We need a six-axis robot arm with a vacuum gripper that hangs over the machine, so the floor stays free for pallets and the operator. Our customers load flat blanks into wet machine tools, and the arm has to carry a raw blank and a finished one on the same trip. Plan on 800 a year.

It has to handle 12 kg at the tool face and reach 1454 mm from the swivel axis to the wrist centre. The payload's centre can sit 80 mm in front of the face and 50 mm off its axis, and can see 3 g, so call it 360 N. We want at least 150° of swivel either way, 200°/s on the three main axes and 400°/s on the three wrist axes. It should return to a point within ±0.05 mm. The gripper holds blanks of up to 2 kg lying flat, lifted at 0.75 g, or 0.6 kg on edge at 3 g. The smallest blank is 140 × 100 mm. Coolant gets everywhere, so the arm needs IP67, with no cable or hose outside it between the mounting and the tool face. If the power goes, the arm mustn't sag and the gripper mustn't let go.

The overhead frame takes 210 kg for everything we hang on it, payload not counted, and has a 750 × 400 mm space for the mounting. The control cabinet already exists and gives three-phase 200 V, 24 V and 5 V; there's shop air too. Keep our usual tool face so that other grippers fit: 73 mm h7 outside, six M6 threads and two 6 mm H7 pin holes on a 50 mm circle.

# The design

**What the stretched arm asks of each joint**

The worst static case is the arm held level at full reach. I estimate 28 kg for the upper arm, 17.5 for the elbow, 10 for the forearm and 3 for the wrist. Their centres lie about 0.3, 0.69, 1.1 and 1.32 m from the shoulder, and the payload's at 1.49 m. That makes 53 kg m × 9.81 = 520 N m at J2. The same sum about the elbow gives 19 kg m × 9.81 = 190 N m at J3.

At the wrist, the payload's centre is √(182² + 50²) = 189 mm from the J5 axis. It needs 12 × 9.81 × 0.189 = 22 N m at rest and 360 × 0.189 = 68 N m at 3 g. About J1 the stretched arm has roughly 70 kg m² of inertia.

**Dividing up 1454 mm**

The shoulder stands 150 mm forward of the swivel axis, the upper arm is 610 mm long, and the wrist centre lies 680 mm along the forearm and 140 mm across from the elbow axis: 150 + 610 + √(680² + 140²) = 1454 mm. With no offset at the elbow, the J4 drive and the J3 drive would want the same space.

The upper arm stands to one side of shoulder and elbow. A fork would share the load between two prongs, but it needs a second bearing in line at each joint. The main gear units have output bearings that take the tilting load, so one side is enough.

The swivel motor sits inside the base. On the turret it would stand 168 mm tall in a room only 45 mm deep, and ride round with the arm. The price is that it comes out through the foot, with the arm taken down.

**Six drives**

J1 to J3 use cycloidal reducers, for shock load and small backlash. J4 to J6 use hollow 50:1 strain-wave units, which are light and let the lines through. The rated torque is the lesser of the reducer's rating and motor torque × ratio × 0.75.

- J1: 1.5 kW, a 22:81 gear pair and 32.5:1. It gives 430 N m rated and 1225 peak. At 1225 / 70 = 17.5 rad/s² it reaches 260°/s in 0.26 s.
- J2: 2 kW and 121:1, 580 N m against 520.
- J3: 1 kW and 108:1, 245 N m against 190.
- J4: 400 W and a 30:36 belt, 51 N m against 22.
- J5: 200 W and a 20:30 belt, 33 N m against 22 at rest, and 73 peak.
- J6: 200 W, a 30:30 belt and a mitre pair, 21 N m against 12 × 9.81 × 0.05 = 6.

Both wrist motors lie in the forearm. A 97 mm motor in the wrist would fill the way that the hoses take and hang its weight at the far end. The J6 motor must therefore also turn whenever J5 moves.

J4 has a crossed roller bearing of its own, 80 × 120 × 16. At J3's peak it sees about 390 N m, or 2 × 390 / 0.1 = 7.8 kN on its 100 mm roller circle, against a static rating of 42 kN.

**Iron above the elbow, aluminium beyond it**

Base, turret and upper arm are iron castings: stiff, and close to the mounting. Each kilogram at the elbow costs 0.69 × 9.81 = 6.8 N m at J2, where only 60 are spare. So elbow, forearm and wrist are cast in A356 and heat treated to T6.

At 800 a year, sand casting suits these closed, cored shapes. Die casting can't form their undercut rooms, and a welded arm would need long seams and stress relief. The large castings get about 3 mm of stock on most milled faces and draft on their walls. Flat lids are laser-cut, most round pieces turned, and gaskets cut on steel-rule dies. The forearm is a closed box: 5 mm side webs with staggered windows tie its top to its bottom.

**Lines that never show**

The bundle runs through a 40 mm tube in J1. Brackets in the base hold it about 300 mm or more of line before the turret's clip, so the swivel twists a long free length and not the plugs.

At J2 and J3 it lies as a rolling loop round a hollow neck, inside the upper arm's hub. Between the stainless sleeve on the gear carrier and the hub's liner there are 24.5 mm. The tighter loop turns at 26 mm radius in mid-bundle. Its innermost line lies about 11.5 mm inside that, so even a 2.4 mm core there would bend at 29 / 2.4 = 12 diameters. The 6 mm exhaust hose turns at 19 mm radius, and has to be tested for kinks and wear. A bundle hung outside would be simpler to change, but the brief rules it out. A connector in the upper arm splits the harness, so each half can be renewed by opening one joint.

Two air hoses and two switch leads go on through J5 to a rotary union on the J6 axis. The union sits in a dry housing and comes out from under the wrist cap with the gear grease still shut in.

**Stopping a swivel that overruns**

J1's range is ±170°. At 172° a rib on the turret meets a buffer on a 26 mm pin of soft S355. Full drive torque pushes with 1225 / 0.16 = 7.7 kN. The pin yields at about 345 MPa × 1726 mm³ / 68 mm = 8.8 kN, so the drive alone can't bend it. An overrun at full speed brings ½ × 70 × 4.54² = 720 J. The pin bends, takes that up and is replaced; a hard pin could snap.

**Two blanks on one tool face**

Two legs carry a cup plate each, with four 30 mm cups. Inside the 28 mm lips, 85 kPa pulls 4 × 616 mm² × 0.085 = 209 N. A 2 kg blank lifted at 0.75 g needs 2 × 9.81 × 1.75 = 34 N, or 69 with a margin of two. On edge, 0.6 kg at 3 g is 18 N of shear, which takes 71 N at a friction of 0.5 and the same margin. Wet, the friction can fall to 0.2, and that takes 2 × 17.7 / 0.2 = 177 N. That sets their size: 20 mm cups, with 18 mm lips, would pull only 4 × 254 × 0.085 = 86 N.

As set here, the cups cover at most 98 × 88 mm, with the smallest blank's long side across the plate, and they can be moved along slots. The legs are 150 and 125 mm long, so the long leg's plate works while the other, beside it, carries a thin blank 25 mm higher. The short leg needs free space beside its target for the longer one.

**Building it upright, hanging it last**

The arm is built on a bench from the base outward. The harness goes into the bare upper arm, and both loops are laid while the hubs are open at both ends. Each gear unit's sleeve then keeps its loop in place as the neck slides in. The folded arm is turned over and raised by four M12 threads in the base, and set on a round and a diamond pin. Belts are tensioned by sliding the motor plates. Grease plugs are reached from outside.

**Check against the brief**

The model below doesn't have the air supply's receiver and low-pressure alarm yet, nor the cabinet its safety limits, and the arm can't be released without them.

- 12 kg at 1454 mm: met at the other drives, but not shown yet at J2. There 520 of 580 N m rests on estimated masses, so the links have to be weighed, and lightened if they bring it above 580.
- 360 N at the payload's centre: met at the other drives, with J3 closest at 360 × 0.88 + 8.4 × 9.81 = 400 of 612 N m; to be tested at J5, where 68 N m plus about 3 for the wrist itself leaves almost nothing of the 73 for friction. If it falls short, J5 needs a larger gear unit. The castings and screwed joints are to be load tested.
- Swivel: met, 170° either way.
- Speed: met. The slowest main axis makes 230°/s and the slowest wrist axis 470°/s.
- ±0.05 mm: to be tested.
- Blanks: met lying flat and for the smallest size. On edge the cups pull 209 N where a wet blank takes 177; that is to be tested wet, because coolant lowers the friction.
- IP67: to be tested. Every cover has a gasket and the moving joints have seals; at J6 and on one side of J5 the seal comes with the gear unit.
- No outside lines up to the tool face: met.
- Power loss: missed for the gripper. Its valves latch, but it holds only while the air lasts. Spring-applied brakes hold the arm, to be tested at J2's 520 / 121 = 4.3 N m. Losing the air still loses the vacuum, and a power cut can stop the compressor too. A low-pressure alarm with its own battery has to go into the supply line. The supply also needs a receiver behind a non-return valve, which takes up space beside the cabinet. Its volume has to be worked out from the ejectors' air use, the lowest pressure at which they still hold, and the time that it takes to get both blanks off.
- Mass: met, 183 of 210 kg with plate and tool.
- Mounting space: met, 660 × 330 mm in 750 × 400. The plate's fixing to the frame isn't drawn yet, and needs the buyer's hole pattern.
- Cabinet supply: met in voltage. Whether it gives the current, 29 A at J2's peak, is to be asked of the buyer. The shop air needs a regulator set to 0.49 MPa at most.
- Tool face: met in size and pattern; its h7 and H7 limits must still go into the model.

Only J1 has a hard stop, so an overrun at J2 or J3 could drive the arm into its mounting or a person. Stops at the ends of their travel wouldn't prevent that: J2's 160° already swings the elbow 610 × cos 20° = 573 mm up from a shoulder that hangs only 450 mm below the mounting face. The cabinet needs safety-rated position limits that halt the arm inside a set space, with people fenced out of it while it runs; whether cabinet and encoders allow this is still to be checked.

Weak spots that stay open: with this gripper on, J6 turns all round only while J5 stays within 123°, which the loading paths have to allow. The forearm's root screws stand at its sides, so that joint can open slightly at top and bottom, and an O-ring has to keep it tight. The gap at J3's peak must be worked out against the ring's 0.5 mm squeeze. The elbow's thick screw lugs and the turret's motor wall may hold shrinkage; the first castings will be X-rayed, and their feeders changed if they do.

design.py (build123d, millimetres) builds the pieces and their assembly, and ends with product, the parts list, where each made piece names the folder of its shop programs. Its other words: bodies: what moves as one, the first standing still; joins: how the copies of a body hold; joints: a tree, each at 0 in the pose drawn; couples: gears, screws, belts and cables; cables: drawn only; order: each copy with the way it comes from, and how far; show: about six seconds of the product at work; stands: false if it is held, hung or bolted down; mounted: what a wall, door or bench holds; yearly: how many are made in a year; spec: the ratings, loads, sizes and flows of such a product; drives: what moves each axis; tools: tool points with their payload; tolerances: datums, sizes and fits that matter, by piece. Part 1 of 5:

FILE: design.py
"""Sealed six-axis arm for 12 kg and 1454 mm, hung from a ceiling plate, with a double vacuum tool.

Every link is drawn as if the robot stood upright: z away from the mounting face, x forward, y toward the upper arm.
"""

import math
from bisect import bisect
from functools import cache
from itertools import accumulate
from typing import NamedTuple

from build123d import *


# ---------------------------------------------------------------- standards and patterns

PITCH = {3: 0.5, 4: 0.7, 5: 0.8, 6: 1, 8: 1.25, 10: 1.5, 12: 1.75, 16: 2}  # ISO 261
CLEARANCE = {3: 3.4, 4: 4.5, 5: 5.5, 6: 6.6, 8: 9, 10: 11, 16: 18}  # ISO 273
HEAD = {3: (5.5, 2.5), 4: (7, 3), 5: (8.5, 4), 6: (10, 5), 8: (13, 6), 10: (16, 8)}  # ISO 4762: head, key
COUNTERBORE = {3: 6.5, 4: 8, 5: 10, 6: 11, 8: 15, 10: 18}
COUNTERSINK = 2.24  # ISO 10642: the head, in diameters
LEAD, SPOT = 0.5, 2  # lead-in chamfer, and the depth of a spot face
EDGE_BREAK = 0.3  # comes off the cut edges that a hand meets
FIT = 0.03  # off a spigot that slides into an H7 seat
GRIP, RING_GRIP, SQUEEZE = 0.07, 0.02, 0.8  # onto a pressed one, off the seat of a bearing, and into a face seal
STOCK, RIM = 3, -2  # machining stock on the large castings, and the height of a cover's rim as cast
GASKET, SEAM = 1, 0.8  # gasket sheet, and the gap that it is squeezed to
COVER_T = 3  # steel sheet: with screws some 40 apart it keeps a gasket squeezed by 0.12 to 0.2
CORD, CORD_GROOVE = 1.5, (2, 1.2)  # of the small O-rings: width and depth of their grooves
WEAR_T, BOND_PLAY = 1, 0.2  # each face seal runs on a stainless ring that is bonded into a milled rebate
WEAR_EDGE = 0.2  # the polisher brushes it off the ring's edges
LUG_D, LUG_DEPTH, FLUTE_D = 11, 17, 9  # round an M4 screw of a cover
RECESS = 2  # traps the ring of an acetal tube under a reducer
TIE_W, TIE_T = 4.8, 1
ZERO_D, ZERO_DEPTH = 3, 3.5  # a reamed hole on each side of a joint takes the two-pin gauge that finds its zero
PIN_LAND, PIN_FLANK = 0.2, 30  # a diamond pin's head, as in DIN 6321 C: its lands in diameters, and the slope of its flanks
MILL_POSITION, JIG_POSITION = 0.08, 0.1  # the zone that the hole of a locating pin lies in
CENTRE = [(0, 0)]


def polar(radius, angle):
    return radius * math.cos(math.radians(angle)), radius * math.sin(math.radians(angle))


def ring(d, count, start=0):
    return tuple(polar(d / 2, start + k * 360 / count) for k in range(count))


def corners(x, y):
    return [(x, y), (-x, y), (-x, -y), (x, -y)]


def rounded(x, y, radius, at=(0, 0)):
    """The corners of a rectangle of these half sizes."""
    return [(at[0] + u, at[1] + v, radius) for u, v in corners(x, y)]


def both_sides(*points):
    """The points, then their mirror images across the x axis, in one round."""
    return [*points, *((p[0], -p[1], *p[2:]) for p in reversed(points) if p[1])]


def flipped(points):
    """The same points on a plane that looks the other way."""
    return [(x, -y, *radius) for x, y, *radius in points]


def up(z, plane=Plane.XY, at=(0, 0)):
    return Plane(plane.from_local_coords((*at, z)), plane.x_dir, plane.z_dir)


def down(z, plane=Plane.XY, at=(0, 0)):
    return Plane(plane.from_local_coords((*at, z)), plane.x_dir, -plane.z_dir)


def far(x=0, z=0):
    """A plane in the middle of a link that looks toward +y."""
    return Plane((x, 0, z), (1, 0, 0), (0, 1, 0))


def near(x=0, z=0):
    return Plane((x, 0, z), (1, 0, 0), (0, -1, 0))


class Holes(NamedTuple):
    """Equal holes into the face that plane lies on. kind: drill, tap, ream, or sink for a flat floor."""
    plane: Plane
    points: list
    d: float
    depth: float
    kind: str = "drill"
    point: float = 140

    @property
    def pilot(self):
        """Diameter and depth of what is drilled."""
        if self.kind == "tap":
            return round(self.d - PITCH[self.d], 1), self.depth + 2 * PITCH[self.d]
        return (self.d - 0.2, self.depth + 0.55) if self.kind == "ream" else (self.d, self.depth)


class Screws(NamedTuple):
    """A screw pattern on a joint face. The face looks toward the heads, which bear grip above it."""
    size: int
    length: int
    points: list
    grip: float
    standard: str = "ISO4762"

    def threads(self, face=Plane.XY, wall=0):
        return Holes(face, self.points, self.size, math.ceil(max(wall, self.length - self.grip) + 2 * PITCH[self.size]), "tap")

    def passages(self, face=Plane.XY):
        return Holes(up(self.grip, face), self.points, CLEARANCE[self.size], self.grip + 0.5)

    def seats(self, depth, face=Plane.XY):
        return Holes(up(self.grip + depth, face), self.points, COUNTERBORE[self.size], depth, "sink")


class Turned(NamedTuple):
    """A turned piece: steps (diameter, from, to) outside and inside, with every edge broken."""
    outer: list
    inner: list = []
    edge: float = LEAD

    def chain(self, inside=False):
        """The (radius, z) corners of one side, with z rising."""
        steps, way, points = self.inner if inside else self.outer, -1 if inside else 1, []
        for k, (d, z0, z1) in enumerate(steps):
            for z, inward, j in ((z0, 1, k - 1), (z1, -1, k + 1)):
                step = way * (d - steps[j][0]) / 2 if 0 <= j < len(steps) else self.edge
                c = step if step <= 2 * self.edge else self.edge
                points += [(d / 2 - way * c, z), (d / 2, z + inward * c)][::inward] if c > 0 else [(d / 2, z)]
        return [p for k, p in enumerate(points) if k == 0 or math.dist(p, points[k - 1]) > 1e-6]


class Gear(NamedTuple):
    module: float
    teeth: int
    width: float

    @property
    def radius(self):
        return self.module * self.teeth / 2

    @property
    def tip_d(self):
        return self.module * (self.teeth + 2)


class SetScrew(NamedTuple):
    """An ISO 4026 screw in a hub, along the hub's +y, with its tip on the shaft."""
    size: int
    length: int
    z: float
    tip: float
    hub: float

    @property
    def thread(self):
        return Holes(up(self.hub, far(0, self.z)), CENTRE, self.size, self.hub - self.tip + 2, "tap")


class Key(NamedTuple):
    """A square key to DIN 6885: its width, and how far it and the hub's keyway stand above the shaft."""
    width: float
    proud: float
    way: float


class Motor(NamedTuple):
    """An AC servo with brake and absolute encoder. Its flange is z = 0 and its shaft points up."""
    frame: float
    length: float
    spigot: float
    shaft: float
    reach: float
    screws: Screws
    plug: float

    @property
    def encoder(self):
        return round(0.22 * self.length)


class Reducer(NamedTuple):
    """The steps (diameter, from, to) of a bought gear unit's case, output and input."""
    case: Turned
    output: Turned
    input: Turned


# ---------------------------------------------------------------- axes and pose

CEILING = 1237.1  # mounting face above the lowest point of the elbow
SHOULDER_X, SHOULDER_Z, UPPER_ARM, ELBOW_OFFSET, FOREARM, HAND = 150, 450, 610, 140, 680, 102
POSE = {"J1": -23, "J2": -3, "J3": 36, "J4": 0, "J5": -123, "J6": 23}
# From the reference pose; J2 counts forward and J3 toward the base. The controller keeps the links off each other and off the plate.
# The bare flange has the whole of J5. With this tool, J5 goes to 132, and to 123 while J6 turns all round.
RANGE = {"J1": (-170, 170), "J2": (-90, 160), "J3": (-210, 147), "J4": (-190, 190), "J5": (-140, 140), "J6": (-360, 360)}

# ---------------------------------------------------------------- motors, keys and teeth

# Catalogue frames, spigots and bolt circles; the shaft ends are made to order.
J1_MOTOR = Motor(100, 168, 95, 16, 40, Screws(8, 20, ring(115, 4, 45), 10), 14)
J2_MOTOR = J1_MOTOR._replace(length=196)
J3_MOTOR = Motor(80, 160, 70, 16, 40, Screws(5, 18, ring(90, 4, 45), 8), 13)
J4_MOTOR = Motor(60, 114, 50, 14, 16, Screws(4, 10, ring(70, 4, 45), 6), 10)
WRIST_MOTOR = Motor(60, 97, 50, 11, 19, J4_MOTOR.screws, 10)
HOLLOW_KEY, HOLLOW_KEY_L = Key(3, 1.2, 1.4), 10  # its seat leaves 2.2 of wall in the input of J6, and 2.7 in those of J4 and J5
J4_KEY_Z, J5_KEY_Z, J6_KEY_Z = -40.5, 65, 27
KEYS = {11: Key(4, 1.5, 1.8), **dict.fromkeys((14, 16), Key(5, 2, 2.3)), **dict.fromkeys((26, 30, 38), HOLLOW_KEY)}  # by shaft
BELT_PITCH, BELT_W, BELT_T, PITCH_LINE = 5, 9, 1.7, 0.57  # HTD 5M
SMALL_TEETH, LARGE_TEETH, GROOVE_D, TOOTH_DEPTH, TOOTH_TIP, PULLEY_BOSS_D = 20, 30, 3.2, 2.2, 0.43, 14.5
PULLEY_TEETH, PULLEY_FLANGE, BELT_EDGE = (3.3, 13.5), 1.7, 3.5  # the two pulleys of a belt face opposite ways, so that it runs between two flanges
BACKLASH = 0.08

# ---------------------------------------------------------------- ceiling plate and base

PLATE_L, PLATE_W, PLATE_T, PLATE_X = 660, 330, 15, -105
PLATE_R = 2  # its corners are rounded for the hand and the paint
STUDS, STUD_D, STUD_L, STUD_PLAIN = corners(115, 115), 16, 45, 12  # each is tightened to 35 kN and carries 5 kN at most
STUD_COLLAR, COLLAR_ROOM = (21, 6), (24, 7)  # the weld of ISO 13918, and its counterbore in the foot
# A round pin locates the base and a diamond pin clocks it: the holes' distance may differ by 0.09 between base and plate
PIN_D, PIN_L, PIN_SINK, PINS = 13, 20, 8, [(80, 124), (-80, -124)]
FOOT, FOOT_T, FOOT_SEAT, FOOT_R = 136, 22, 19, 186
FOOT_SEATS, FOOT_SEAT_D = ring(408, 4, 45), 125
BASE_R, BASE_FLARE_R, BASE_FLARE, BASE_H, BASE_WALL = 130, 140, (168, 200), 240, 11
BASE_BOSSES, BASE_BOSS_D, BASE_BOSS_Y = [(-62, 44), (62, 44)], 30, 138
# The faced bosses take four eyebolts, or two fork brackets in which the folded arm is turned over and raised: 2.5 kN a screw
LIFT_D, LIFT_DEPTH = 12, 22
BASE_COLLAR, BASE_GROOVE = (3, 76), (1.5, 216)  # step or depth, and height
NECK_BLEND, NECK_FLANGE = 30, (12, 2)  # the flange's width, and how far it stands out
BASE_LUG = [(-120, 206), (-86, 206), (-86, 230), (-120, 230)]
BASE_LUG_Y = 118
NECK_W, NECK_H = 88, 226
NECK_FACE = Plane((-FOOT, 0, 114), (0, -1, 0), (-1, 0, 0))
NECK_WINDOW = [(68, -94, 12), (68, 62, 12), (-68, 62, 12), (-68, -94, 12)]
BULKHEAD, GEAR_ROOM_D, GEAR_ROOM_TOP = (176, 192), 216, 218
JACKS, J1_PORTS = [*flipped(PINS), (124, 82), (124, -82)], both_sides((55, 58), (-10, 76))  # threads that hold it on the mill
GREASE_ANGLES, GREASE_Z, PLUG_D, PLUG_L = (-30, 115), 208, 8, 10  # inlet and outlet of J1
FOOT_MOUTH, FOOT_LIP = (7 - FOOT, 69), 6  # the opening's rear corner, and the depth to which its edge is milled
# The turret's rib meets the buffer at 172 degrees either way. The soft pin stays straight under the drive's 7.7 kN. In an overrun it
# bends at 21 kN, takes up the 720 J of the stretched arm at full speed in 14 degrees of J1, and is then renewed
STOP_FACE, STOP_BLOCK = Plane((BASE_FLARE_R + 1, 0, 153), (0, 1, 0), (1, 0, 0)), (80, 70, 40)
STOP_D, STOP_PIN_AT, STOP_PIN_SINK, STOP_BUFFER = 26, 19, 60, (19.4, 28, 25)
STOP_PIN = Turned([(STOP_D - FIT, -STOP_PIN_SINK, 52), (20, 52, 78)], [], 1)
STOP_SCREWS, STOP_NOSE = Screws(10, 25, corners(30, 25), 10), 2 * (STOP_BLOCK[2] - STOP_PIN_AT)
STOP_PIN_SCREW = Screws(8, 20, CENTRE, STOP_BLOCK[1] - STOP_PIN_SINK)
BRACKET_X, BRACKET_Y, BRACKET_W, BRACKET_L, BRACKET_FOOT, BRACKET_T = -45, 68, 32, 148, 25, 3
BRACKET_SCREWS = Screws(5, 10, [(8, -16), (-8, -16)], BRACKET_T)
BRACKET_TIES, BRACKET_SPAN, BRACKET_HOLD, BRACKET_SLOT = (80, 122), 34, 9.5, (9, 3)
FOOT_GROOVE, FOOT_CORD = both_sides((127, 53, 60), (53, 127, 60), (-45, 127, 60), (-132.5, 76, 12)), 2.5
BASE_EARTH_FACE, EARTH_LUG_T, EARTH_BARREL = down(BULKHEAD[0] + STOCK, at=(-12, -94)), 0.8, (-8, 0, 8)
EARTH_SCREW = Screws(4, 8, CENTRE, EARTH_LUG_T)
V_RING = Turned([(272, 0, 9)], [(250, 0, 9)])
V_RING_SEAT, V_RING_Z = 256, BASE_H - 4
J1_WEAR_RING = (242, 278)

J1_PINION, J1_GEAR = Gear(1.5, 22, 18), Gear(1.5, 81, 16)
J1_MOTOR_AT = (-J1_PINION.radius - J1_GEAR.radius, 0)
J1_GEAR_Z, PINION_HOLE = 198, 42
# The motor's flange shuts the grease room, so its cast pad is wider than the flange by the machining stock all round
J1_PAD, J1_PAD_R = J1_MOTOR.frame / 2 + STOCK, 12  # half width and corner
J1_PINION_BLANK = Turned([(28, -15, 0), (J1_PINION.tip_d, 0, J1_PINION.width)], [(J1_MOTOR.shaft, -15, J1_PINION.width)])
J1_PINION_SET = SetScrew(4, 6, -9, J1_MOTOR.shaft / 2, 14)
J1_GEAR_BLANK = Turned([(J1_GEAR.tip_d, 0, J1_GEAR.width)], [(96, 0, 6), (49, 6, 13), (74, 13, J1_GEAR.width)])
J1_GEAR_SEAT = 13
J1_GEAR_SCREWS = Screws(5, 16, ring(61, 6), 7)
J1_PILOT, J1_OUTPUT_D, J1_OUTPUT_Z = 182, 176, 56
J1_REDUCER = Reducer(  # z = 0 on the base
    Turned([(J1_PILOT - FIT, -18, 0), (222, 0, 20), (182, 20, 44)], [(150, -18, 44)]),
    Turned([(149.9, -18, 45), (J1_OUTPUT_D - FIT, 45, J1_OUTPUT_Z)], [(74.1, -18, -6), (82.1, -6, 2), (48, 2, J1_OUTPUT_Z)]),
    Turned([(74 - FIT, -29, -5.9), (82, -5.9, 1.9)], [(49, -29, 1.9)]))
J1_CASE_SCREWS = Screws(8, 35, ring(204, 8, 22.5), 20)
J1_OUTPUT_SCREWS = Screws(10, 30, [polar(70, side + a) for side in (90, 270) for a in (-24, -8, 8, 24)], 14)
J1_TUBE = Turned([(45, -124, -10), (46 + GRIP, -10, 0), (49, 0, 3)], [(40, -124, 3)])
J1_SEAL = (45, 55, 7)
J1_O_RING = (70, 2.5)  # shuts the grease room at the output face

# ---------------------------------------------------------------- connector box

BOX_W, BOX_H, BOX_DEPTH, BOX_WALL, BOX_R = 87, 110, 58, 5, 10  # half width and half height
BOX_RIM = (20, 2)  # along both sides of the panel: its width, and how far it stands out
BOX_SCREWS = Screws(5, 16, [(x, y) for x in (-76, 76) for y in (-84, 0, 76)], 6)
PANEL_SCREWS = Screws(4, 12, [*corners(79, 102), *corners(83, 60), *corners(83, 20), *corners(40, 105), *both_sides((0, 105))],
                      COVER_T, "ISO7380")
FLAP_W, FLAP_H, FLAP_WINDOW = 19, 24, (11, 15)
FLAPS = [(52, 44), (-36, 74)]  # battery cover, and the blank for a seventh axis
FLAP_SCREWS = Screws(3, 8, corners(14, 19), COVER_T, "ISO7380")
POWER_AT, POWER_FLANGE, POWER_HOOD, POWER_WINDOW = (20, -70), (56.5, 21.5, 3), (46.5, 21.5, 4), (41, 17.5, 3)  # bulkhead housing of size 16B
POWER_SCREWS, POWER_H = Screws(4, 12, corners(51.5, 16), 4), 29
SIGNAL_AT, USER_AT, SIGNAL_D, SOCKET_DEPTH = (-40, -28), (-58, -72), 24, 16
UNIONS, UNION_D = [(62, -6), (40, -6), (18, -6)], 14
BOARD_W, BOARD_H, BOARD_T, BOARD_AT, BOARD_LIFT = 90, 50, 1.6, (-24, 28), 8
BOARD_SCREWS = Screws(3, 5, corners(40, 19), BOARD_T)
EARTH_AT, EARTH_STUD_L = (24, -36), 10
BATTERY = (19, 26, 52)

# ---------------------------------------------------------------- turret and J2

DECK_R, DECK, SKIRT_R = 143, (244, 277), 120
TURRET_PLAN = both_sides((98, 0, 200), (90, 106, 20), (0, 123, 200), (-138, 118, 48), (-160, 0, 300))
TURRET_ROOM = both_sides((90, 0, 200), (83, 100, 14), (0, 116, 200), (-132, 111, 41), (-153, 0, 300))
TURRET_FLOOR, TURRET_ROOF, LID_Z, LID_T = 312, (347, 353), 357, 4
LID_PLAN = both_sides((49, 112, 10), (-135, 114, 44), (-156, 0, 300))
LID_OPENING = both_sides((39, 99, 10), (-123, 100, 32), (-141, 0, 300))
LID_SCREWS = Screws(4, 12, both_sides((44, 0), (44, 52), (41, 104), (-9, 106), (-59, 106.5), (-109, 105.5), (-136, 68), (-143.5, 23)),
                    LID_T, "ISO7380")
PULLERS = [(-70, 0), (-45, 45), (-45, -45), (28, 42), (28, -42)]  # to hold it on the mill, and to press it off its pilot; plugged
CLIP_FACE, CLIP_BORE, CLIP_W = up(TURRET_FLOOR, at=(32, 0)), 36, 12
CLIP_SCREW = Screws(5, 10, [(0, 26)], 2)
PEDESTAL = [(50, 268), (128, 268), (144, 330, 60), (204, 402), (70, 450), (62, 350)]
PEDESTAL_ROOM = [(60, 312), (130, 312, 6), (137, 334, 60), (184, 392), (76, 392), (70, 346)]
PEDESTAL_Y = (-55, 46)  # its two sides
PEDESTAL_LUG, PEDESTAL_KNOB, PEDESTAL_KNOB_D = [(128, 294), (170, 294), (170, 308), (138, 330)], (170, 301), 22
TURRET_RIB = [(-136, 248), (-182, 248, 4), (-182, 266, 6), (-150, 326), (-136, 326)]
TURRET_PAD, TURRET_BOSSES = (-58, 316, 42, 20), both_sides((-2, 123), (-24, 120))
SHELF_PAD = (-120, 106, 20, 2)  # under each rear corner: x, reach, width and height
SHOULDER = far(SHOULDER_X, SHOULDER_Z)
# Shoulder and dome are fuller toward the front, round the flange of a catalogue motor
SHOULDER_ROWS = [(-53, -85.5, 85.5, -85.5, 85.5, 2, 2.1), (0, -87, 87, -87.5, 87, 2, 4), (63, -78, 78, -82, 76, 2, 4)]
J2_DOME_ROWS = [(RIM, -78, 78, -82, 76, 2, 4), (50, -75, 76, -79, 72, 2, 4), (104, -70, 73, -76, 67, 2, 3.8), (146, -61, 67, -70, 58, 2, 3.2),
                (171, -47, 55, -57, 45, 2, 2.4), (183, -25, 34, -34, 25, 2, 2), (187, -4, 14, -12, 6, 2, 2)]
J2_DOME_Y, J2_MOTOR_Y, COVER_WALL = -60, -22, 4
J2_DOME_SCREWS = Screws(5, 35, both_sides((63, 26), (-58, 60)), 25)
J2_DOME_FLUTES = (12, 22, 22, 12)
REAR_FLAT, SHOULDER_LEAN, J2_DOME_LEAN = 79, 9, 3  # the flat behind shoulder and dome: from the axis at their seam, and its slopes


class Hub(NamedTuple):
    """Shoulder or elbow along its axis: a neck on the housing carries the reducer inside the upper arm's hub."""
    face: float  # the housing's sealing face
    neck_d: float
    neck_bore: float
    neck_end: float
    seat: float  # the reducer's flange on the upper arm
    bore: float  # of the hub, round the harness loop
    pilot: float
    cap_r: float
    slot: float  # where the harness enters the loop, from +z toward +x
    hand: int  # the way that it then runs
    bend: float  # radius at which it turns back
    pin: tuple  # the spigot centres the carrier, and a diamond pin lets it on in one position only
    case_screws: Screws
    neck_screws: Screws
    cap_screws: Screws

    @property
    def loop_r(self):
        return (self.sleeve[0] + self.bore) / 4

    @property
    def sleeve(self):
        """Bore and outside of the drum that the loop lies round."""
        return self.neck_d + 2, self.neck_d + 4

    @property
    def wear_ring(self):
        return self.bore + 2, self.bore + 2 * HUB_WALL

    @property
    def faced_d(self):
        return self.wear_ring[0] - BOND_PLAY + 2 * REBATE_W

    @property
    def spigot(self):
        return self.neck_d - 7

    @property
    def seal_seat(self):
        return self.bore + 4

    @property
    def bored(self):
        """The depth of the hub that the loop sweeps."""
        return 2 * self.bend + 26


# By friction alone the necks' screws hold 2300 and 990 N m, one and a half times the drives' peak.
J2_HUB = Hub(50, 100, 86, 146, 175, 154, 158, 101, 190, -1, 30, polar(39, 18),
             Screws(8, 30, ring(171, 12, 15), 18), Screws(10, 35, ring(66, 10), 19), Screws(5, 25, ring(171, 4), 16))
J3_HUB = Hub(68, 86, 68, 142, 176, 140, 113, 77, 315, 1, 26, polar(32, 18),
             Screws(5, 25, ring(123, 12, 15), 16), Screws(8, 35, ring(51, 10), 19), Screws(5, 25, ring(123, 4), 16))
NECK_PIN, NECK_WASHER, NECK_SPOT = (8, 20), (8.4, 15, 2), 16.5  # the washers spread 26 kN a screw over 113 mm2 of the elbow
NECK_TAPER, NECK_DRAFT, HUB_STOCK, LINER_T, LINER_W = 3.5, 1.15, 2.5, 0.5, 48
# The fillet at each neck's root is milled from a cast flare, so that the cut runs out without a step
NECK_FILLET, FLARE_L, FLARE_ANGLE = 4, 25, 8
REBATE_W = 12  # for a wear ring
# A sleeve on each reducer's carrier keeps the harness loop in the hub, so that the neck slides in without touching it
SLEEVE_SEAT, SLEEVE_GAP = 6, 2
HUB_GAP, HUB_WALL, NECK_WALL, END_WALL, MOTOR_WALL = 2, 7, 21, 16, 12
SPIGOT_L, NECK_STOCK, GROOVE_W, GROOVE_DEPTH = 6, 5.5, 3, 2
CAP_H, CAP_EDGE, CAP_SINK, CAP_FOOT_D = 39.5, 14, 12, 14
CAP_GASKET, CAP_SEAM = 3, 2.4  # thick enough for the 0.3 by which flange, feet and sheet stray
CAP_PORT_Z, CAP_PORT_ANGLE = 28, 60  # grease inlet and outlet
CAP_WASHER = (5.2, 9, 1)  # DIN 7603
J2_REDUCER = Reducer(  # z = 0 on the upper arm
    Turned([(J2_HUB.pilot - FIT, -22, 0), (184, 0, 18), (150, 18, 34)], [(130, -22, 32.1), (12.1, 32.1, 34)]),
    Turned([(J2_HUB.sleeve[0] - BOND_PLAY, -33, SLEEVE_SEAT - 33), (129.9, SLEEVE_SEAT - 33, 32)],
           [(J2_HUB.spigot, -33, -29), (33, -29, -26), (25.2, -26, 13.9), (32.1, 13.9, 30.1), (12.1, 30.1, 32)]),
    Turned([(16 - FIT, -153, -124), (22, -124, -36), (25.01, -36, -29), (28, -29, -26.5), (25, -26.5, 14), (32, 14, 30), (12, 30, 34)]))
J3_REDUCER = Reducer(
    Turned([(J3_HUB.pilot - FIT, -26, 0), (133, 0, 16), (106, 16, 26)], [(94, -26, 26)]),
    Turned([(J3_HUB.sleeve[0] - BOND_PLAY, -38, SLEEVE_SEAT - 38), (93.9, SLEEVE_SEAT - 38, 28)],
           [(J3_HUB.spigot, -38, -34), (33, -34, -31), (25.2, -31, 11.9), (30.1, 11.9, 26.1), (12.1, 26.1, 28)]),
    Turned([(16 - FIT, -144, -115), (22, -115, -41), (25.01, -41, -34), (28, -34, -31.5), (25, -31.5, 12), (30, 12, 26), (12, 26, 28)]))
INPUT_BEARING, INPUT_SEAL, INPUT_HOLE = (25, 37, 7), (22, 32, 7), 28  # 6805
INPUT_SEAT = INPUT_BEARING[2] + 0.5  # the outer ring slides in it
COUPLING, COUPLING_Z = Turned([(30, 0, 62)], [(16, 0, 62)]), 10
COUPLING_SET = SetScrew(5, 6, 14, 8, 15)

# ---------------------------------------------------------------- upper arm

ELBOW_AXIS = far(0, UPPER_ARM)
ARM_ROWS = [(30, 60, 150, -72, 72, 4, 4), (110, 68, 148, -63, 63, 4.5, 4.5), (200, 80, 142, -54, 54, 5, 5), (330, 80, 140, -47, 47, 5, 5),
            (430, 90, 152, -44, 44, 5, 5), (520, 100, 166, -49, 49, 4.5, 4.5), (585, 100, 170, -64, 64, 4, 4)]
ARM_BLEND = 11
ARM_WALL = 6
ARM_HATCH_FACE = Plane((0, 79, 272), (0, 0, 1), (0, -1, 0))
ARM_HATCH, ARM_WINDOW = (73, 36, 30), (58, 22, 18)  # half length, half width, corner
ARM_HATCH_SCREWS = Screws(4, 10, [*corners(19, 29), *corners(54, 26), *ring(132, 2)], COVER_T, "ISO10642")  # flush, for the elbow to pass
ARM_BOSS_AT, ARM_BOSS_D, ARM_BOSS_Y, ARM_COLLAR_D, ARM_COLLAR_Y = (12, 512), 34, 77, 42, 94
ARM_CLAMP_Y, ARM_CLAMPS, ARM_PAD = 128, [(-42, 0), (42, 0)], (62, 24)
# The harness is in two halves, each with one loop, which a connector joins between the clamps
CONNECTOR, CONNECTOR_NOSE, CONNECTOR_SPREAD = (20, 15, 17), 5, 1.25  # half sizes; the lines fan out to its contacts
CONNECTOR_SCREWS = Screws(3, 10, both_sides((-10, 18.5)), 4)
ARM_PORTS_AT = [(-46, 0), (46, 0)]  # threads that hold it on the mill, and are then plugged
CLAMP_BORE, CLAMP_W, CLAMP_H, CLAMP_TAB = 32, 14, 19, 12
CLAMP_SCREWS = Screws(4, 8, [(CLAMP_TAB, 0), (-CLAMP_TAB, 0)], 3)

# ---------------------------------------------------------------- elbow and J4

ELBOW_ROWS = [(-94, -12, 12, 84, 112, 2, 2, 98), (-88, -38, 38, 52, 138, 2, 2.4, 100), (-68, -59, 59, 16, 164, 2, 3, 104),
              (-35, -69, 69, 0, 188, 2, 3.5, 113), (0, -72, 72, 0, 203, 2, 3.5, 125), (60, -74, 74, 10, 216, 2, 3.5, 140),
              (110, -74, 74, 24, 217, 2, 3.5, 140), (150, -74, 74, 38, 216, 2, 3.3, 140), (172, -74, 74, 48, 215, 2, 2.7, 140),
              (205, -74, 74, 66, 214, 2, 2, 140)]
BRACE_ROWS = [(36, 9, 64, -56, 56, 3, 3, 20), (80, 6, 66, -68, 90, 3, 3, 30), (118, 6, 66, -28, 110, 3, 3, 45),
              (146, 9, 64, 14, 120, 3, 3, 68), (168, 20, 54, 62, 120, 3, 3, 90)]
ELBOW_WALL, BARREL_R, J3_DOME_Y, J3_MOTOR_Y = 6, 78, -105, -12
BARREL_BLEND, BRACE_BLEND = 8, 5
BARREL_END, BARREL_COVE = 24, 8  # the wall that carries the neck, and its fillet into the barrel
BARREL_RIB = [(50, -54), (64, -68, 3), (78, -56, 3), (66, -38)], 60  # profile and half width
CROTCH_BOSS = [(72, 8), (95, 8, 2), (95, 32), (72, 32)], 12
NOSE_LUG = [(188, 70), (190, 54, 3), (210, 54), (210, 70)], 11
BACK_PAD = [(113, 196), (127, 196), (127, 212, 3), (113, 212, 3)], 41
CHEEK, CHEEK_COLLAR_R = near(0, ELBOW_OFFSET).offset(74.2).rotated((5, 0, 0)), 92  # the flat on the dome's side, which ends round the barrel
BARREL_PAD = (37, 52, 1.5)  # round the test port: half width, length and height
J3_DOME = [(BARREL_R, RIM), (71, 44, 80), (46, 78, 22), (0, 82)]
J3_DOME_ROOM = [(BARREL_R - COVER_WALL, RIM), (67.2, 42.5, 76), (43.8, 74.2, 18), (0, 78)]
J3_DOME_SCREWS, J3_DOME_FLUTE = Screws(5, 20, ring(138, 5, -90), 9), 16
BACK_FACE = Plane((-10, 0, ELBOW_OFFSET), (1, 0, 1), (-1, 0, 1))
BACK_SCREWS = Screws(4, 16, both_sides((98, 0), (68, 45), (-72, 53), (-105, 0)), 5)
NOSE_X, NOSE_WALL, NOSE_BORE = 200, 18, 122
NOSE = Plane((NOSE_X, 0, ELBOW_OFFSET), (0, 1, 0), (1, 0, 0))
TEST_PORT = Holes(down(-BARREL_R, at=(0, 32)), CENTRE, 10, 10, "tap")
TEST_SPOT = Holes(up(4, TEST_PORT.plane), CENTRE, 15, 4, "sink")
POST_FACE, POST, POST_L, POST_TIE_Z = up(48, at=(-32, -6.5)), Screws(5, 7, CENTRE, 0), 40, 31
POST_TIE = [(-22, 9.5, 5), (-22, 24, 7), (1, 24, 4), (5.3, -4, 2), (-5, -4, 2)]
J4_SEAT, J4_PILOT, J4_OUTPUT_Z, J4_SEAL = -20, 90, 12, (90, 110, 7)
J4_BEARING, J4_BEARING_Z = (80, 120, 16), (8, 24)  # forearm and payload tilt it by 110 N m at rest, and by 390 at J3's peak
J4_BACK, J4_SPLIT, J4_FRONT = -48, 22, 32
# Both rings are pressed and clamped: cap and hub stand off by a gap, so that all the force of their screws goes through the rings
CLAMP_GAP, J4_OUTER_SEAT, J4_INNER_SEAT = 0.2, J4_BEARING[1] - FIT, J4_BEARING[0] + FIT  # the fits take up its radial clearance
J4_CAP_Z = J4_SPLIT + CLAMP_GAP
J4_REBATE = (J4_BEARING[1] + 2 * CORD_GROOVE[0], J4_CAP_Z - CORD_GROOVE[1], J4_SPLIT)  # for the O-ring that seals the gap
J4_HOUSING = Turned([(NOSE_BORE - 1, J4_BACK, -18), (NOSE_BORE - 0.1, -18, 0), (148, 0, J4_SPLIT)],
                    [(J4_PILOT, J4_BACK, J4_SEAT), (111, J4_SEAT, J4_BEARING_Z[0]), (J4_OUTER_SEAT, J4_BEARING_Z[0], J4_REBATE[1]), J4_REBATE], 0.3)
J4_RING = Turned([(145, J4_CAP_Z, J4_FRONT)], [(J4_BEARING[1] + FIT, J4_CAP_Z, J4_BEARING_Z[1]), (J4_SEAL[1], J4_BEARING_Z[1], J4_FRONT)])
J4_HOUSING_SCREWS, J4_HOUSING_SPOT = Screws(5, 25, ring(135, 8, 22.5), 16), 9
J4_RING_SCREWS = Screws(4, 16, ring(132, 8), 5.5)
J4_ZERO_ANGLE = 22.5
J4_TEETH, J4_SPAN, J4_BELT_Z = 36, 54.8, -46  # belt 275-5M
J4_REDUCER = Reducer(  # z = 0 on the elbow's nose
    Turned([(J4_PILOT - FIT, -30, J4_SEAT), (110, J4_SEAT, 2)], [(38.1, -30, -22), (88.1, -22, 2)]),
    Turned([(88, -21.9, J4_BEARING_Z[0]), (J4_BEARING[0] - RING_GRIP, J4_BEARING_Z[0], J4_OUTPUT_Z)], [(38.1, -21.9, 9), (29, 9, J4_OUTPUT_Z)]),
    Turned([(38 - FIT, -47, 8.9)], [(29, -47, 8.9)]))
J4_INPUT_D = round(J4_REDUCER.input.outer[0][0])
J4_CASE_SCREWS = Screws(4, 30, ring(102, 8, 22.5), 22)
J4_OUTPUT_SCREWS = Screws(6, 35, ring(64, 8, 22.5), 26)
J4_MOTOR_AT = (0, -J4_SPAN)
J4_NOTCH_D, J4_NOTCH_DEPTH = 74, 14
J4_PLATE_T, J4_TENSION = 4, 1.5
J4_PLATE = [(58, -1, 4), (18, -1, 2), (18, -18, 12), (-18, -18, 12), (-18, -1, 2), (-58, -1, 4), (-56, -30, 8), (-30, -86, 6), (30, -86, 6), (56, -30, 8)]
J4_PLATE_SCREWS = Screws(5, 14, [polar(52.5, a) for a in (11, 34, 146, 169)], J4_PLATE_T)

# ---------------------------------------------------------------- forearm and J5

FOREARM_ROWS = [(x, -w, w, -h, h, n, n) for x, w, h, n in (
    (241, 73, 72, 2), (290, 78, 65, 2.6), (340, 81, 59, 3.3), (420, 83, 55, 3.9), (520, 83, 54, 4), (640, 83, 53, 4),
    (680, 83, 53, 4), (700, 82.5, 49.5, 3.8), (717, 78, 38.5, 3.2), (728, 66, 23.5, 2.8), (733, 48, 9, 2.5))]
ROLL = Plane.YZ
ROOT_X, ROOT_BORE, ROOT_PILOT = 245, 86, 5
ROOT_Z, ROOT_NECK_D, SLEEVE_L, ROOT_FLANGE_Z = ROOT_X - NOSE_X, J4_SEAL[0] - 0.6, 9, 34
ROOT_FLANGE = both_sides((65, 21, 8), (22, 50, 20), (-22, 50, 20), (-65, 21, 8))
J4_HUB = Turned([(J4_INNER_SEAT, J4_OUTPUT_Z + CLAMP_GAP, J4_BEARING_Z[1]), (ROOT_NECK_D, J4_BEARING_Z[1], ROOT_FLANGE_Z), (138, ROOT_FLANGE_Z, ROOT_Z),
                 (ROOT_BORE - 0.1, ROOT_Z, ROOT_Z + ROOT_PILOT - 1)],
                [(49, J4_OUTPUT_Z + CLAMP_GAP, J4_OUTPUT_Z + RECESS), (44, J4_OUTPUT_Z + RECESS, ROOT_Z + ROOT_PILOT - 1)])
SIDE_Y, SIDE_START, FOREARM_WALL, SIDE_WALL = 52, 254, 5.5, 3.5
# Side webs close the forearm to a box. Their windows, for the motors, the hoses and a hand, are staggered
WEB_T, MOTOR_WINDOW, WEB_WINDOWS = 5, (35, 43, 10), [(24, 19, 16, (384, 12)), (28, 21, 18, (322, 0))]
DATUM_D, DATUM_DEPTH, DATUMS = 6, 6, [(277, 0), (620, 0)]  # reamed with the first side; they locate it while the fork is bored
# The forearm's screws are driven along its sides, and the ends of the belt covers then hide them
ROOT_SCREWS, SIDE_BULKHEAD = Screws(6, 20, [(y, z) for y in (58.5, -58.5) for z in (-14, 0, 14)], SIDE_START - ROOT_X), (262, 268)
ROOT_O_RING = (88, 2.5)  # in the hub's face; it keeps the joint sealed at top and bottom, where no screw clamps it
FORK_GAP, FORK_R, SCOOP_D, SCOOP_ANGLE = 43, 77, 84, 34
CROTCH_D, CROTCH_X = 44, 615
EAR, EAR_D = (716, 40), 12  # the second ear of each cover
SIDE_SCREWS = Screws(4, 16, both_sides((290, 46), (385, 45), (474, 44), (556, 43), (636, 43), EAR), 7)
CREASE, CREASE_STEP, CREASE_FOOT = [(240, -84), (480, -7, 30), (500, 84), (240, 84)], 1.5, 4
SIDE_BUMPS, SIDE_BUMP_D, SIDE_BOSS_D = [(452, 14), (425, 14)], 16, 34
ROOT_POCKET, ROOT_POCKET_Z = both_sides((281, 17, 8), (234, 48)), 62
HATCH_FACE = down(-63, at=(352, 0))
HATCH, HATCH_WINDOW, NAME_PAD = (32, 32, 8), (21, 21, 5), (402, 9, 30, -59)
HATCH_SCREWS = Screws(3, 10, [*corners(26, 26), *ring(52, 4)], COVER_T, "ISO7380")
VALVE, VALVE_SCREWS = (36, 36, 52), Screws(3, 8, [(0, 11), (0, -11)], COVER_T, "ISO7380")
VALVE_WASHER = (3.2, 7, 0.5)
J4_TUBE = Turned([(28, -70, 0), (48, 0, RECESS - 0.1), (J4_HUB.inner[1][0] + 0.1, RECESS - 0.1, 12), (30, 12, 36)], [(24, -70, 36)])
J4_GROMMET = Turned([(24.4, 26, 36), (28, 36, 38)], [(22.2, 26, 38)], 0.3)
BELT_Y, J5_SPAN, J6_SPAN = 60.5, 167.3, 245  # belts 460-5M and 640-5M
PULLEY_Y, PULLEY_BACK_Y = BELT_Y - BELT_EDGE, BELT_Y + BELT_W + BELT_EDGE
GUARD, GUARD_T, GUARD_LIFT, GUARD_TIES = (86, 15, 5, (578, 0)), 1, 20, (545, 565)  # keeps the hoses off the J5 belt
GUARD_POSTS = Screws(3, 6, [(585, -11), (597, -11)], 0)
GUARD_SCREWS = GUARD_POSTS._replace(length=5, grip=GUARD_T)
MOTOR_PLATE, MOTOR_PLATE_T, TENSION = (32, 42, 8), 4, 2
MOTOR_PLATE_SCREWS = Screws(4, 12, corners(20, 37), MOTOR_PLATE_T)
J5_PILOT, J5_FLANGE_D, J5_OUTPUT_D, J5_OUTPUT_Y, J5_INPUT_D, J5_NOSE_D = 73, 90, 66, 30, 30, 34
TUBE_SEAT, TUBE_BORE = 18, 13  # of the tubes through J5 and J6
TUBE_GROOVE_D = TUBE_SEAT - 2 * CORD_GROOVE[1]
J5_REDUCER = Reducer(  # the full-length size 20, 90 x 51, with z = 0 at the wrist centre
    Turned([(J5_PILOT - FIT, 44.1, SIDE_Y), (J5_FLANGE_D, SIDE_Y, 56), (70, 56, 59)], [(56.1, 44.1, 52), (30.1, 52, 59)]),
    Turned([(J5_NOSE_D, 20.5, J5_OUTPUT_Y), (J5_OUTPUT_D - FIT, J5_OUTPUT_Y, 44), (56, 44, 51.9)],
           [(TUBE_SEAT, 20.5, 28), (22, 28, 31), (30.1, 31, 51.9)]),
    Turned([(J5_INPUT_D - FIT, 31.1, 71.5)], [(21, 31.1, 71.5)]))
J5_CASE_SCREWS = Screws(3, 12, ring(81, 8, 22.5), 4)
J5_OUTPUT_SCREWS = Screws(4, 12, [polar(23, side + a) for side in (0, 180) for a in (-45, -15, 15, 45)], 4.5)
# The tube is pressed into the reducer's output up to its collar; its nose floats in the union housing on an O-ring
J5_TUBE = Turned([(TUBE_SEAT - 0.2, 13, 20.5), (TUBE_SEAT + 0.05, 20.5, 28), (20.6, 28, 30.5), (19, 30.5, 72)],
                 [(15, 13, 15), (TUBE_BORE, 15, 22), (14, 22, 72)], 0.3)
J5_TUBE_GROOVE = (TUBE_GROOVE_D, 16, 16 + CORD_GROOVE[0])
# The reducer locates the wrist; in the other prong the bearing's outer ring slides in its bush, between the seal and a shoulder
FORK_BEARING, FORK_BEARING_Z, FORK_SEAL, FORK_SEAL_Z = (40, 52, 7), (49.6, 56.6), (42, 52, 4), 45.2  # 6808
FORK_PILOT_Z, FORK_SHOULDER_Z, FORK_END, FORK_SHOULDER_D = 46.5, 57, 58, 49
FORK_BUSH = Turned([(56, FORK_SEAL_Z, FORK_PILOT_Z), (J5_PILOT - FIT, FORK_PILOT_Z, SIDE_Y), (J5_FLANGE_D, SIDE_Y, 56), (62, 56, FORK_END)],
                   [(FORK_BEARING[1], FORK_SEAL_Z, FORK_SHOULDER_Z), (FORK_SHOULDER_D, FORK_SHOULDER_Z, FORK_END)])

# ---------------------------------------------------------------- wrist and J6

WRIST_ROWS = [(-53, -51, 51, -40, 40, 3, 3), (28, -51, 51, -40, 40, 3, 3), (65, -41, 41, -40.5, 40.5, 2, 2)]
WRIST_CAP_ROWS = [(RIM, -51.5, 51.5, -40.5, 40.5, 3, 3), (5, -49, 49, -38.5, 38.5, 3, 3), (10, -42, 42, -32, 32, 2.8, 2.8), (13, -28, 28, -19, 19, 2.5, 2.5)]
WRIST_CAP_ROOM = [(RIM, -45, 45, -29, 29, 3, 3), (4, -42, 42, -27, 27, 3, 3), (8.5, -30, 30, -19, 19, 2.5, 2.5)]
WRIST_CAP_BAND = 22  # half width of the raised band between its shoulders
WRIST_BACK, WRIST_NOSE, WRIST_SIDE, WRIST_DRUM = -50, 62, 41, 74
WRIST_ROOM = [(44, 23.5, 14), (-44, 23.5, 14), (-44, -29, 20), (44, -29, 20)]
WRIST_CAP_SCREWS, WRIST_CAP_SINK = Screws(3, 10, corners(18, 33.5), 3), 10
# The wrist housing is a closed gear case with a bath of fluid grease, an inlet and an outlet
WRIST_PORT_D, WRIST_PORT_Z = 6, 20
BEVEL, BEVEL_ROOM_D, BEVEL_ROOM_Z = Gear(1.5, 30, 7), 50, 14  # a mitre pair
BEVEL_BEARING, BEVEL_BEARINGS_Z, BEVEL_SEAL, BEVEL_SPACER = (12, 24, 6), (39, 51), (15, 24, 5), (12.1, 15, 6)  # 6901
CARTRIDGE_PILOT, CARTRIDGE_Z, BEVEL_SEAT = 56, 33, BEVEL_BEARING[1] - RING_GRIP / 2
CARTRIDGE_SCREWS = Screws(3, 10, ring(64, 6), 3.5, "ISO7380")
CARTRIDGE = Turned([(CARTRIDGE_PILOT - FIT, CARTRIDGE_Z, WRIST_SIDE), (71, WRIST_SIDE, 44.5), (FORK_SEAL[0], 44.5, FORK_BEARING_Z[0]),
                    (FORK_BEARING[0] + RING_GRIP / 2, FORK_BEARING_Z[0], FORK_END)],
                   [(BEVEL_SEAT, CARTRIDGE_Z, 45), (21, 45, BEVEL_BEARINGS_Z[1]), (BEVEL_SEAT, BEVEL_BEARINGS_Z[1], FORK_END)])
PINION_HUB, END_WASHER = (23, 32), (4.3, 15, 2)
END_SCREW = Screws(4, 10, CENTRE, END_WASHER[2])
BEVEL_SHAFT = Turned([(WRIST_MOTOR.shaft - FIT, PINION_HUB[0] + 0.3, PINION_HUB[1]), (BEVEL_SEAL[0], PINION_HUB[1], BEVEL_BEARINGS_Z[0]),
                      (12.01, BEVEL_BEARINGS_Z[0], PULLEY_Y - 0.2), (WRIST_MOTOR.shaft - FIT, PULLEY_Y - 0.2, PULLEY_Y + PULLEY_TEETH[1] - 0.3)], [], 0.3)
BEVEL_KEYS_Z, BEVEL_KEY_L, BEVEL_KEYSEATS = (27.5, 64), 8, [(20.5, 31.6), (59.9, 68.1)]
J6_PILOT, J6_OUTPUT_D, J6_OUTPUT_Z, J6_INPUT_D, J6_SHOULDER = 60, 64, 86, 26, 34
BEVEL_GEAR_SET = SetScrew(4, 6, 30, J6_INPUT_D / 2, 19)
J6_REDUCER = Reducer(
    Turned([(J6_PILOT - FIT, 54, WRIST_NOSE), (80, WRIST_NOSE, 76)], [(30.1, 54, 60), (54.1, 60, 76)]),
    Turned([(54, 60.1, 76.1), (J6_OUTPUT_D - FIT, 76.1, J6_OUTPUT_Z)], [(30.1, 60.1, 80), (TUBE_SEAT, 80, J6_OUTPUT_Z)]),
    Turned([(J6_INPUT_D - FIT, 18, J6_SHOULDER), (30, J6_SHOULDER, 79.9)], [(TUBE_SEAT, 18, 79.9)]))
J6_CASE_SCREWS = Screws(3, 20, ring(72, 8, 22.5), 14)
FLANGE_D, FLANGE_BORE, FLANGE_PCD = 73, 23, 50
FLANGE = Turned([(76, -19, -12), (FLANGE_D, -12, 0)], [(J6_OUTPUT_D, -19, J6_OUTPUT_Z - HAND), (FLANGE_BORE, J6_OUTPUT_Z - HAND, 0)])
FLANGE_SCREWS = Screws(4, 16, ring(55, 8, 22.5), 10)

# A rotary union on the J6 axis passes air and signals to the tool. It stands with its fittings in a dry housing,
# which is screwed into the back of the gear case and open toward the wrist cap
UNION_BOX, UNION_BOX_AT, UNION_ROOM, UNION_ROOF = (39.5, 17.75, 14), (0, 2.25), (37, 13, 11.5), (7, 14)  # half sizes and corner
UNION_RIM, WRIST_LEDGE, UNION_GROOVE_Z = (44, 27.5, 22), -33, -40
UNION_BOX_SCREWS = Screws(3, 12, corners(16, 23.7), 6, "ISO7380")
UNION_SEAL = (16, 22, 4)
UNION_BODY_D, UNION_Z, UNION_PILOT, UNION_FLANGE = 25, (-56, -8), (28, 4), (8, 22, 6)
UNION_SCREWS = Screws(3, 8, both_sides((0, 18)), 3, "ISO7380")
UNION_FLAT, UNION_PORT_Z, UNION_LEAD_Z = 11.5, -40, -24  # an M5 port and a lead on each side
UNION_ROTOR = Turned([(16, -32, UNION_Z[1] - 3), (10, UNION_Z[1] - 3, 2), (TUBE_BORE - 0.4, 2, 12)], [], 0.3)
ROTOR_BARB = (5, 2, 3.2, 8)  # hexagon and its height, nipple and its reach
# The steel tube turns the rotor by its cross pin, which floats in two notches
DRIVE_PIN, DRIVE_PIN_Z, DRIVE_NOTCH = (3, 15), 6, (3.1, 9)
J6_TUBE = Turned([(DRIVE_PIN[1], 3, DRIVE_NOTCH[1]), (UNION_SEAL[0], DRIVE_NOTCH[1], 80.5), (TUBE_SEAT - 0.1, 80.5, J6_OUTPUT_Z),
                  (FLANGE_BORE + 0.05, J6_OUTPUT_Z, HAND - 8)], [(TUBE_BORE, 3, HAND - 8)])
J6_TUBE_GROOVE = (TUBE_GROOVE_D, 82.5, 82.5 + CORD_GROOVE[0])
HOSE_SEAL, HOSE_HOLE = Turned([(FLANGE_BORE + 0.6, -8, 1.2)]), 19  # the tool plate squeezes it shut round the lines
HOSES_AT, LEADS_AT, HOSE_D, SWITCH_LEAD_D = both_sides((0, 3.1)), ring(9.2, 2), 4, 2.5
GUARD_TIE = rounded(GUARD[1] + 0.5, (GUARD_T + HOSE_D) / 2, 0.5, (0, (GUARD_T + HOSE_D) / 2))

# ---------------------------------------------------------------- vacuum tool

TOOL_W, TOOL_L, TOOL_T = 60, 120, 10
TOOL_SCREWS = Screws(6, 10, [polar(FLANGE_PCD / 2, a) for a in (45, 90, 135, 225, 270, 315)], 3.5)
TOOL_PINS, TOOL_PIN_D, TOOL_PIN_L, TOOL_PIN_SINK = ring(FLANGE_PCD, 2), 6, 12, 5.5
LONG_LEG, SHORT_LEG, LEG_Y = 150, 125, (TOOL_L - TOOL_T) / 2
LEG_SCREWS = Screws(4, 16, [(20, 0), (0, 0), (-20, 0)], 5.5)
CUP_PLATE_W, CUP_PLATE_L, CUP_PLATE_T, CUP_PLATE_R = 100, 200, 8, 10
SLOT_W, SLOT_PITCH, SLOT_ENDS = 7, 34, (24, 176)
NEAR_CUPS = [(SLOT_PITCH, 149), (0, 163), (-SLOT_PITCH, 173), (-SLOT_PITCH, 115)]
FAR_CUPS = [(SLOT_PITCH, 145), (0, 155), (-SLOT_PITCH, 145), (-SLOT_PITCH, 97)]
STEM_D, STEM_BORE, STEM_PORT_Z, STEM_THREAD = 6, 2.5, 7, (-34, -6)
STEM = Turned([(STEM_D, STEM_THREAD[0], 0), (14, 0, 14), (7, 14, 20)])
STEM_GROOVE, STEM_FLAT = (5.5, 14, 17), 5.7  # for the cup's lip, and for the barb's seal and a spanner
BARB_L = 9
# Four cups pull 209 N inside their lips at 85 kPa. With a margin of two a plate lifts 6 kg level at 0.75 g, and swings 0.7 kg on edge at 3 g when wet.
CUP = [(2.65, 14), (5.5, 14), (5.5, 21), (15, 26), (15, 27), (14, 27), (3.4, 22), (3.4, 17), (2.65, 17)]
MANIFOLD, MANIFOLD_FACE = (40, 26, 12), up(CUP_PLATE_T, at=(0, SLOT_ENDS[0]))
MANIFOLD_SCREWS = Screws(3, 16, [(15, -8), (-15, -8)], MANIFOLD[2])
FOOT_SCREWS = Screws(5, 16, [(20, 0), (-20, 0)], CUP_PLATE_T)
EJECTOR, EJECTOR_Z, EJECTOR_COLLET = (40, 36, 16), 22, (9, 4)
EJECTOR_SCREWS = Screws(3, 20, [(12, 12), (-12, -12)], EJECTOR[2])


# ---------------------------------------------------------------- features

X, Y, Z = Vector(1, 0, 0), Vector(0, 1, 0), Vector(0, 0, 1)
CUT, KEEP = Mode.SUBTRACT, Mode.INTERSECT
STANDING = (Align.CENTER, Align.CENTER, Align.MIN)


def outline(points):
    """A sketch through corners (x, y), or (x, y, radius) where one is rounded."""
    with BuildSketch() as sketch:
        Polygon(*[p[:2] for p in points], align=None)
        for x, y, radius in (p for p in points if len(p) > 2):
            fillet(sketch.vertices().sort_by_distance((x, y, 0))[0], radius)
    return sketch.face()


def prism(points, z0, z1, plane=Plane.XY, mode=Mode.ADD):
    extrude(up(z0, plane) * outline(points), z1 - z0, plane.z_dir, mode=mode)


def band(points, inside, outside, z0, z1, mode=Mode.ADD):
    """A strip along a closed line of corners, between two distances from it."""
    with BuildSketch(up(z0)) as strip:
        add(outline(points))
        offset(amount=outside)
        add(offset(outline(points), inside, mode=Mode.PRIVATE) if inside else outline(points), mode=CUT)
    extrude(strip.sketch, z1 - z0, Z, mode=mode)


def drafted(points, z0, z1, plane=Plane.XY, mode=Mode.ADD, draft=1.5):
    """A prism that narrows from z0 to z1."""
    plan = [Vector(p[:2]) for p in points]
    sides = [(b - a).normalized() for a, b in zip(plan[-1:] + plan, plan + plan[:1])]
    lean = math.copysign(abs(z1 - z0) * math.tan(math.radians(draft)), sum(u.cross(v).Z for u, v in zip(sides, sides[1:])))
    shifts = [Z.cross(u + v) * (lean / (1 + u.dot(v))) for u, v in zip(sides, sides[1:])]
    top = [(p[0] + shift.X, p[1] + shift.Y, *p[2:]) for p, shift in zip(points, shifts)]
    loft([up(z0, plane) * outline(points), up(z1, plane) * outline(top)], ruled=True, mode=mode)


def disc(d, z0, z1, plane=Plane.XY, at=CENTRE, mode=Mode.ADD):
    with Locations(*[up(min(z0, z1), plane, p) for p in at]):
        Cylinder(d / 2, abs(z1 - z0), align=STANDING, mode=mode)


def spin(profile, plane=Plane.XY, at=CENTRE, mode=Mode.ADD):
    """Revolves corners (radius, z) about the plane's normal, at each of the points."""
    turned = revolve(Plane.XZ * outline(profile), Axis.Z, mode=Mode.PRIVATE)
    with Locations(*[up(0, plane, p) for p in at]):
        add(turned, mode=mode)


def boss(d, z0, z1, plane=Plane.XY, at=CENTRE, mode=Mode.ADD, draft=2):
    """A cast boss, d across at its end z1."""
    spin([(0, z0), (d / 2 + abs(z1 - z0) * math.tan(math.radians(draft)), z0), (d / 2, z1), (0, z1)], plane, at, mode)


def radially(x, y):
    return math.degrees(math.atan2(y, x))


def sideways(x, y):
    return math.copysign(90, y) if y else radially(x, y)


def notches(points, outward, d, z0, z1, face=Plane.XY, draft=1.5):
    """Cuts round-ended notches that widen from z0 to z1: flutes for screws in a skin, or lugs in a room. outward gives the way that they open."""
    with BuildSketch(up(z0, face)) as sketch:
        for x, y in points:
            with Locations(Location((x, y), outward(x, y)) * Pos(15, 0)):
                SlotCenterToCenter(30, d)
    extrude(sketch.sketch, z1 - z0, face.z_dir, taper=-draft, mode=CUT)


def turn(piece):
    outer = piece.chain()
    spin([*outer, *(piece.chain(True) or [(0, outer[0][1]), (0, outer[-1][1])])[::-1]])


def seat(d, depth, face):
    """A bored seat with its lead-in."""
    spin([(0, 0), (d / 2 + LEAD, 0), (d / 2, -LEAD), (d / 2, -depth), (0, -depth)], face, mode=CUT)


def face_off(face, d, height=2 * STOCK):
    disc(d, 0, height, face, mode=CUT)


def roof(face, half, pull, stock=STOCK):
    """Gives the stock on a face that stands across the parting its draft to both sides."""
    ridge = stock + half * math.tan(math.radians(1.2))
    prism([(0, ridge), (half, stock), (half, 150), (-half, 150), (-half, stock)], -3 * half, 3 * half, Plane(face.origin, pull, pull.cross(face.z_dir)), CUT)


def drill(*patterns):
    drills = []
    for holes in patterns:
        d, depth = holes.pilot
        point = 0 if holes.kind == "sink" else d / 2 / math.tan(math.radians(holes.point / 2))
        profile = [(0, 0), (holes.d / 2, 0), (holes.d / 2, -holes.depth), (d / 2, -holes.depth), (d / 2, -depth), (0, -depth - point)]
        hole = revolve(Plane.XZ * outline(list(dict.fromkeys(profile))), Axis.Z, mode=Mode.PRIVATE)
        drills += [up(0, holes.plane, p) * hole for p in holes.points]
    if drills:
        add(drills, mode=CUT)


def key(d, z0, z1):
    """A key on the +x side, whose round ends lead it into the hub."""
    with BuildSketch(Plane.YZ.offset(d / 2 - 1)) as sketch, Locations((0, (z0 + z1) / 2)):
        SlotOverall(z1 - z0, KEYS[d].width - 0.02, rotation=90)
    extrude(sketch.sketch, KEYS[d].proud + 1, X)


def keyway(d, z0, z1):
    prism(both_sides((0, KEYS[d].width / 2), (d / 2 + KEYS[d].way, KEYS[d].width / 2)), z0, z1, mode=CUT)


def facing(radius, angle, z, plane=Plane.XY):
    """A plane that looks away from the axis of another."""
    at = plane.from_local_coords((*polar(radius, angle), z))
    return Plane(at, plane.z_dir, at - up(z, plane).origin)


def zero_hole(radius, angle, z, plane=Plane.XY):
    return Holes(facing(radius + 1, angle, z, plane), CENTRE, ZERO_D, ZERO_DEPTH + 1, "ream", 118)


def flank(module, teeth, backlash):
    """(radius, half the tooth's angle) from root to tip of a 20 degree involute."""
    pitch, pressure = module * teeth / 2, math.radians(20)
    base, root, tip = pitch * math.cos(pressure), pitch - 1.25 * module, pitch + module
    start = max(base, root)
    radii = [root] * (root < base) + [start + (tip - start) * k / 4 for k in range(5)]
    rolls = [math.acos(min(base / r, 1)) for r in radii]
    half = (math.pi * module / 2 - backlash) / (2 * pitch) + math.tan(pressure) - pressure
    return [(r, math.degrees(half - math.tan(a) + a)) for r, a in zip(radii, rolls)]


def cut_teeth(gear):
    side = [polar(r, 180 / gear.teeth - a) for r, a in flank(gear.module, gear.teeth, BACKLASH)]
    with BuildSketch() as gaps:
        with BuildLine() as gap:
            if len(side) > 5:
                Line(*side[:2])
            ThreePointArc(side[-5], side[-3], side[-1])
            Polyline(side[-1], (gear.tip_d / 2 + 1, side[-1][1]), (gear.tip_d / 2 + 1, 0))
            Line(side[0], (side[0][0], 0))
            mirror(about=Plane.XZ)
        one = make_face(mode=Mode.PRIVATE)
        with PolarLocations(0, gear.teeth, 180 / gear.teeth):
            add(one)
    extrude(gaps.sketch, gear.width, (0, 0, 1), mode=CUT)


# ---------------------------------------------------------------- sculpted bodies


def section(x, y0, y1, z0, z1, n_above, n_below, mid, slope):
    """The outline across X at x: y0 to y1 wide at height mid, z0 to z1 high. n: 2 an ellipse, 4 full. Both halves lean in from mid by slope."""
    y, half, edges = (y0 + y1) / 2, (y1 - y0) / 2, []
    for high, power in ((z1 - mid, n_above), (z0 - mid, n_below)):
        lean = slope * abs(high)
        turns = [k * math.pi / 400 for k in range(401)]
        rise = [abs(math.sin(t)) ** (2 / power) if 0 < k < 400 else 0 for k, t in enumerate(turns)]
        fine = [Vector(x, y + (half - lean * r) * math.copysign(abs(math.cos(t)) ** (2 / power), math.cos(t)), mid + high * r) for t, r in zip(turns, rise)]
        run = [0, *accumulate((b - a).length for a, b in zip(fine, fine[1:]))]
        spots = [(bisect(run, s := run[-1] * k / 12) - 1, s) for k in range(1, 12)]
        points = [fine[0], *(fine[i] + (fine[i + 1] - fine[i]) * ((s - run[i]) / (run[i + 1] - run[i])) for i, s in spots), fine[-1]]
        ways = [Vector(0, -lean, way * high).normalized() * (run[-1] / 12) for way in (1, -1)]
        edges.append(Edge.make_spline(points, ways, parameters=list(range(13)), scale=False))
    return Wire(edges)
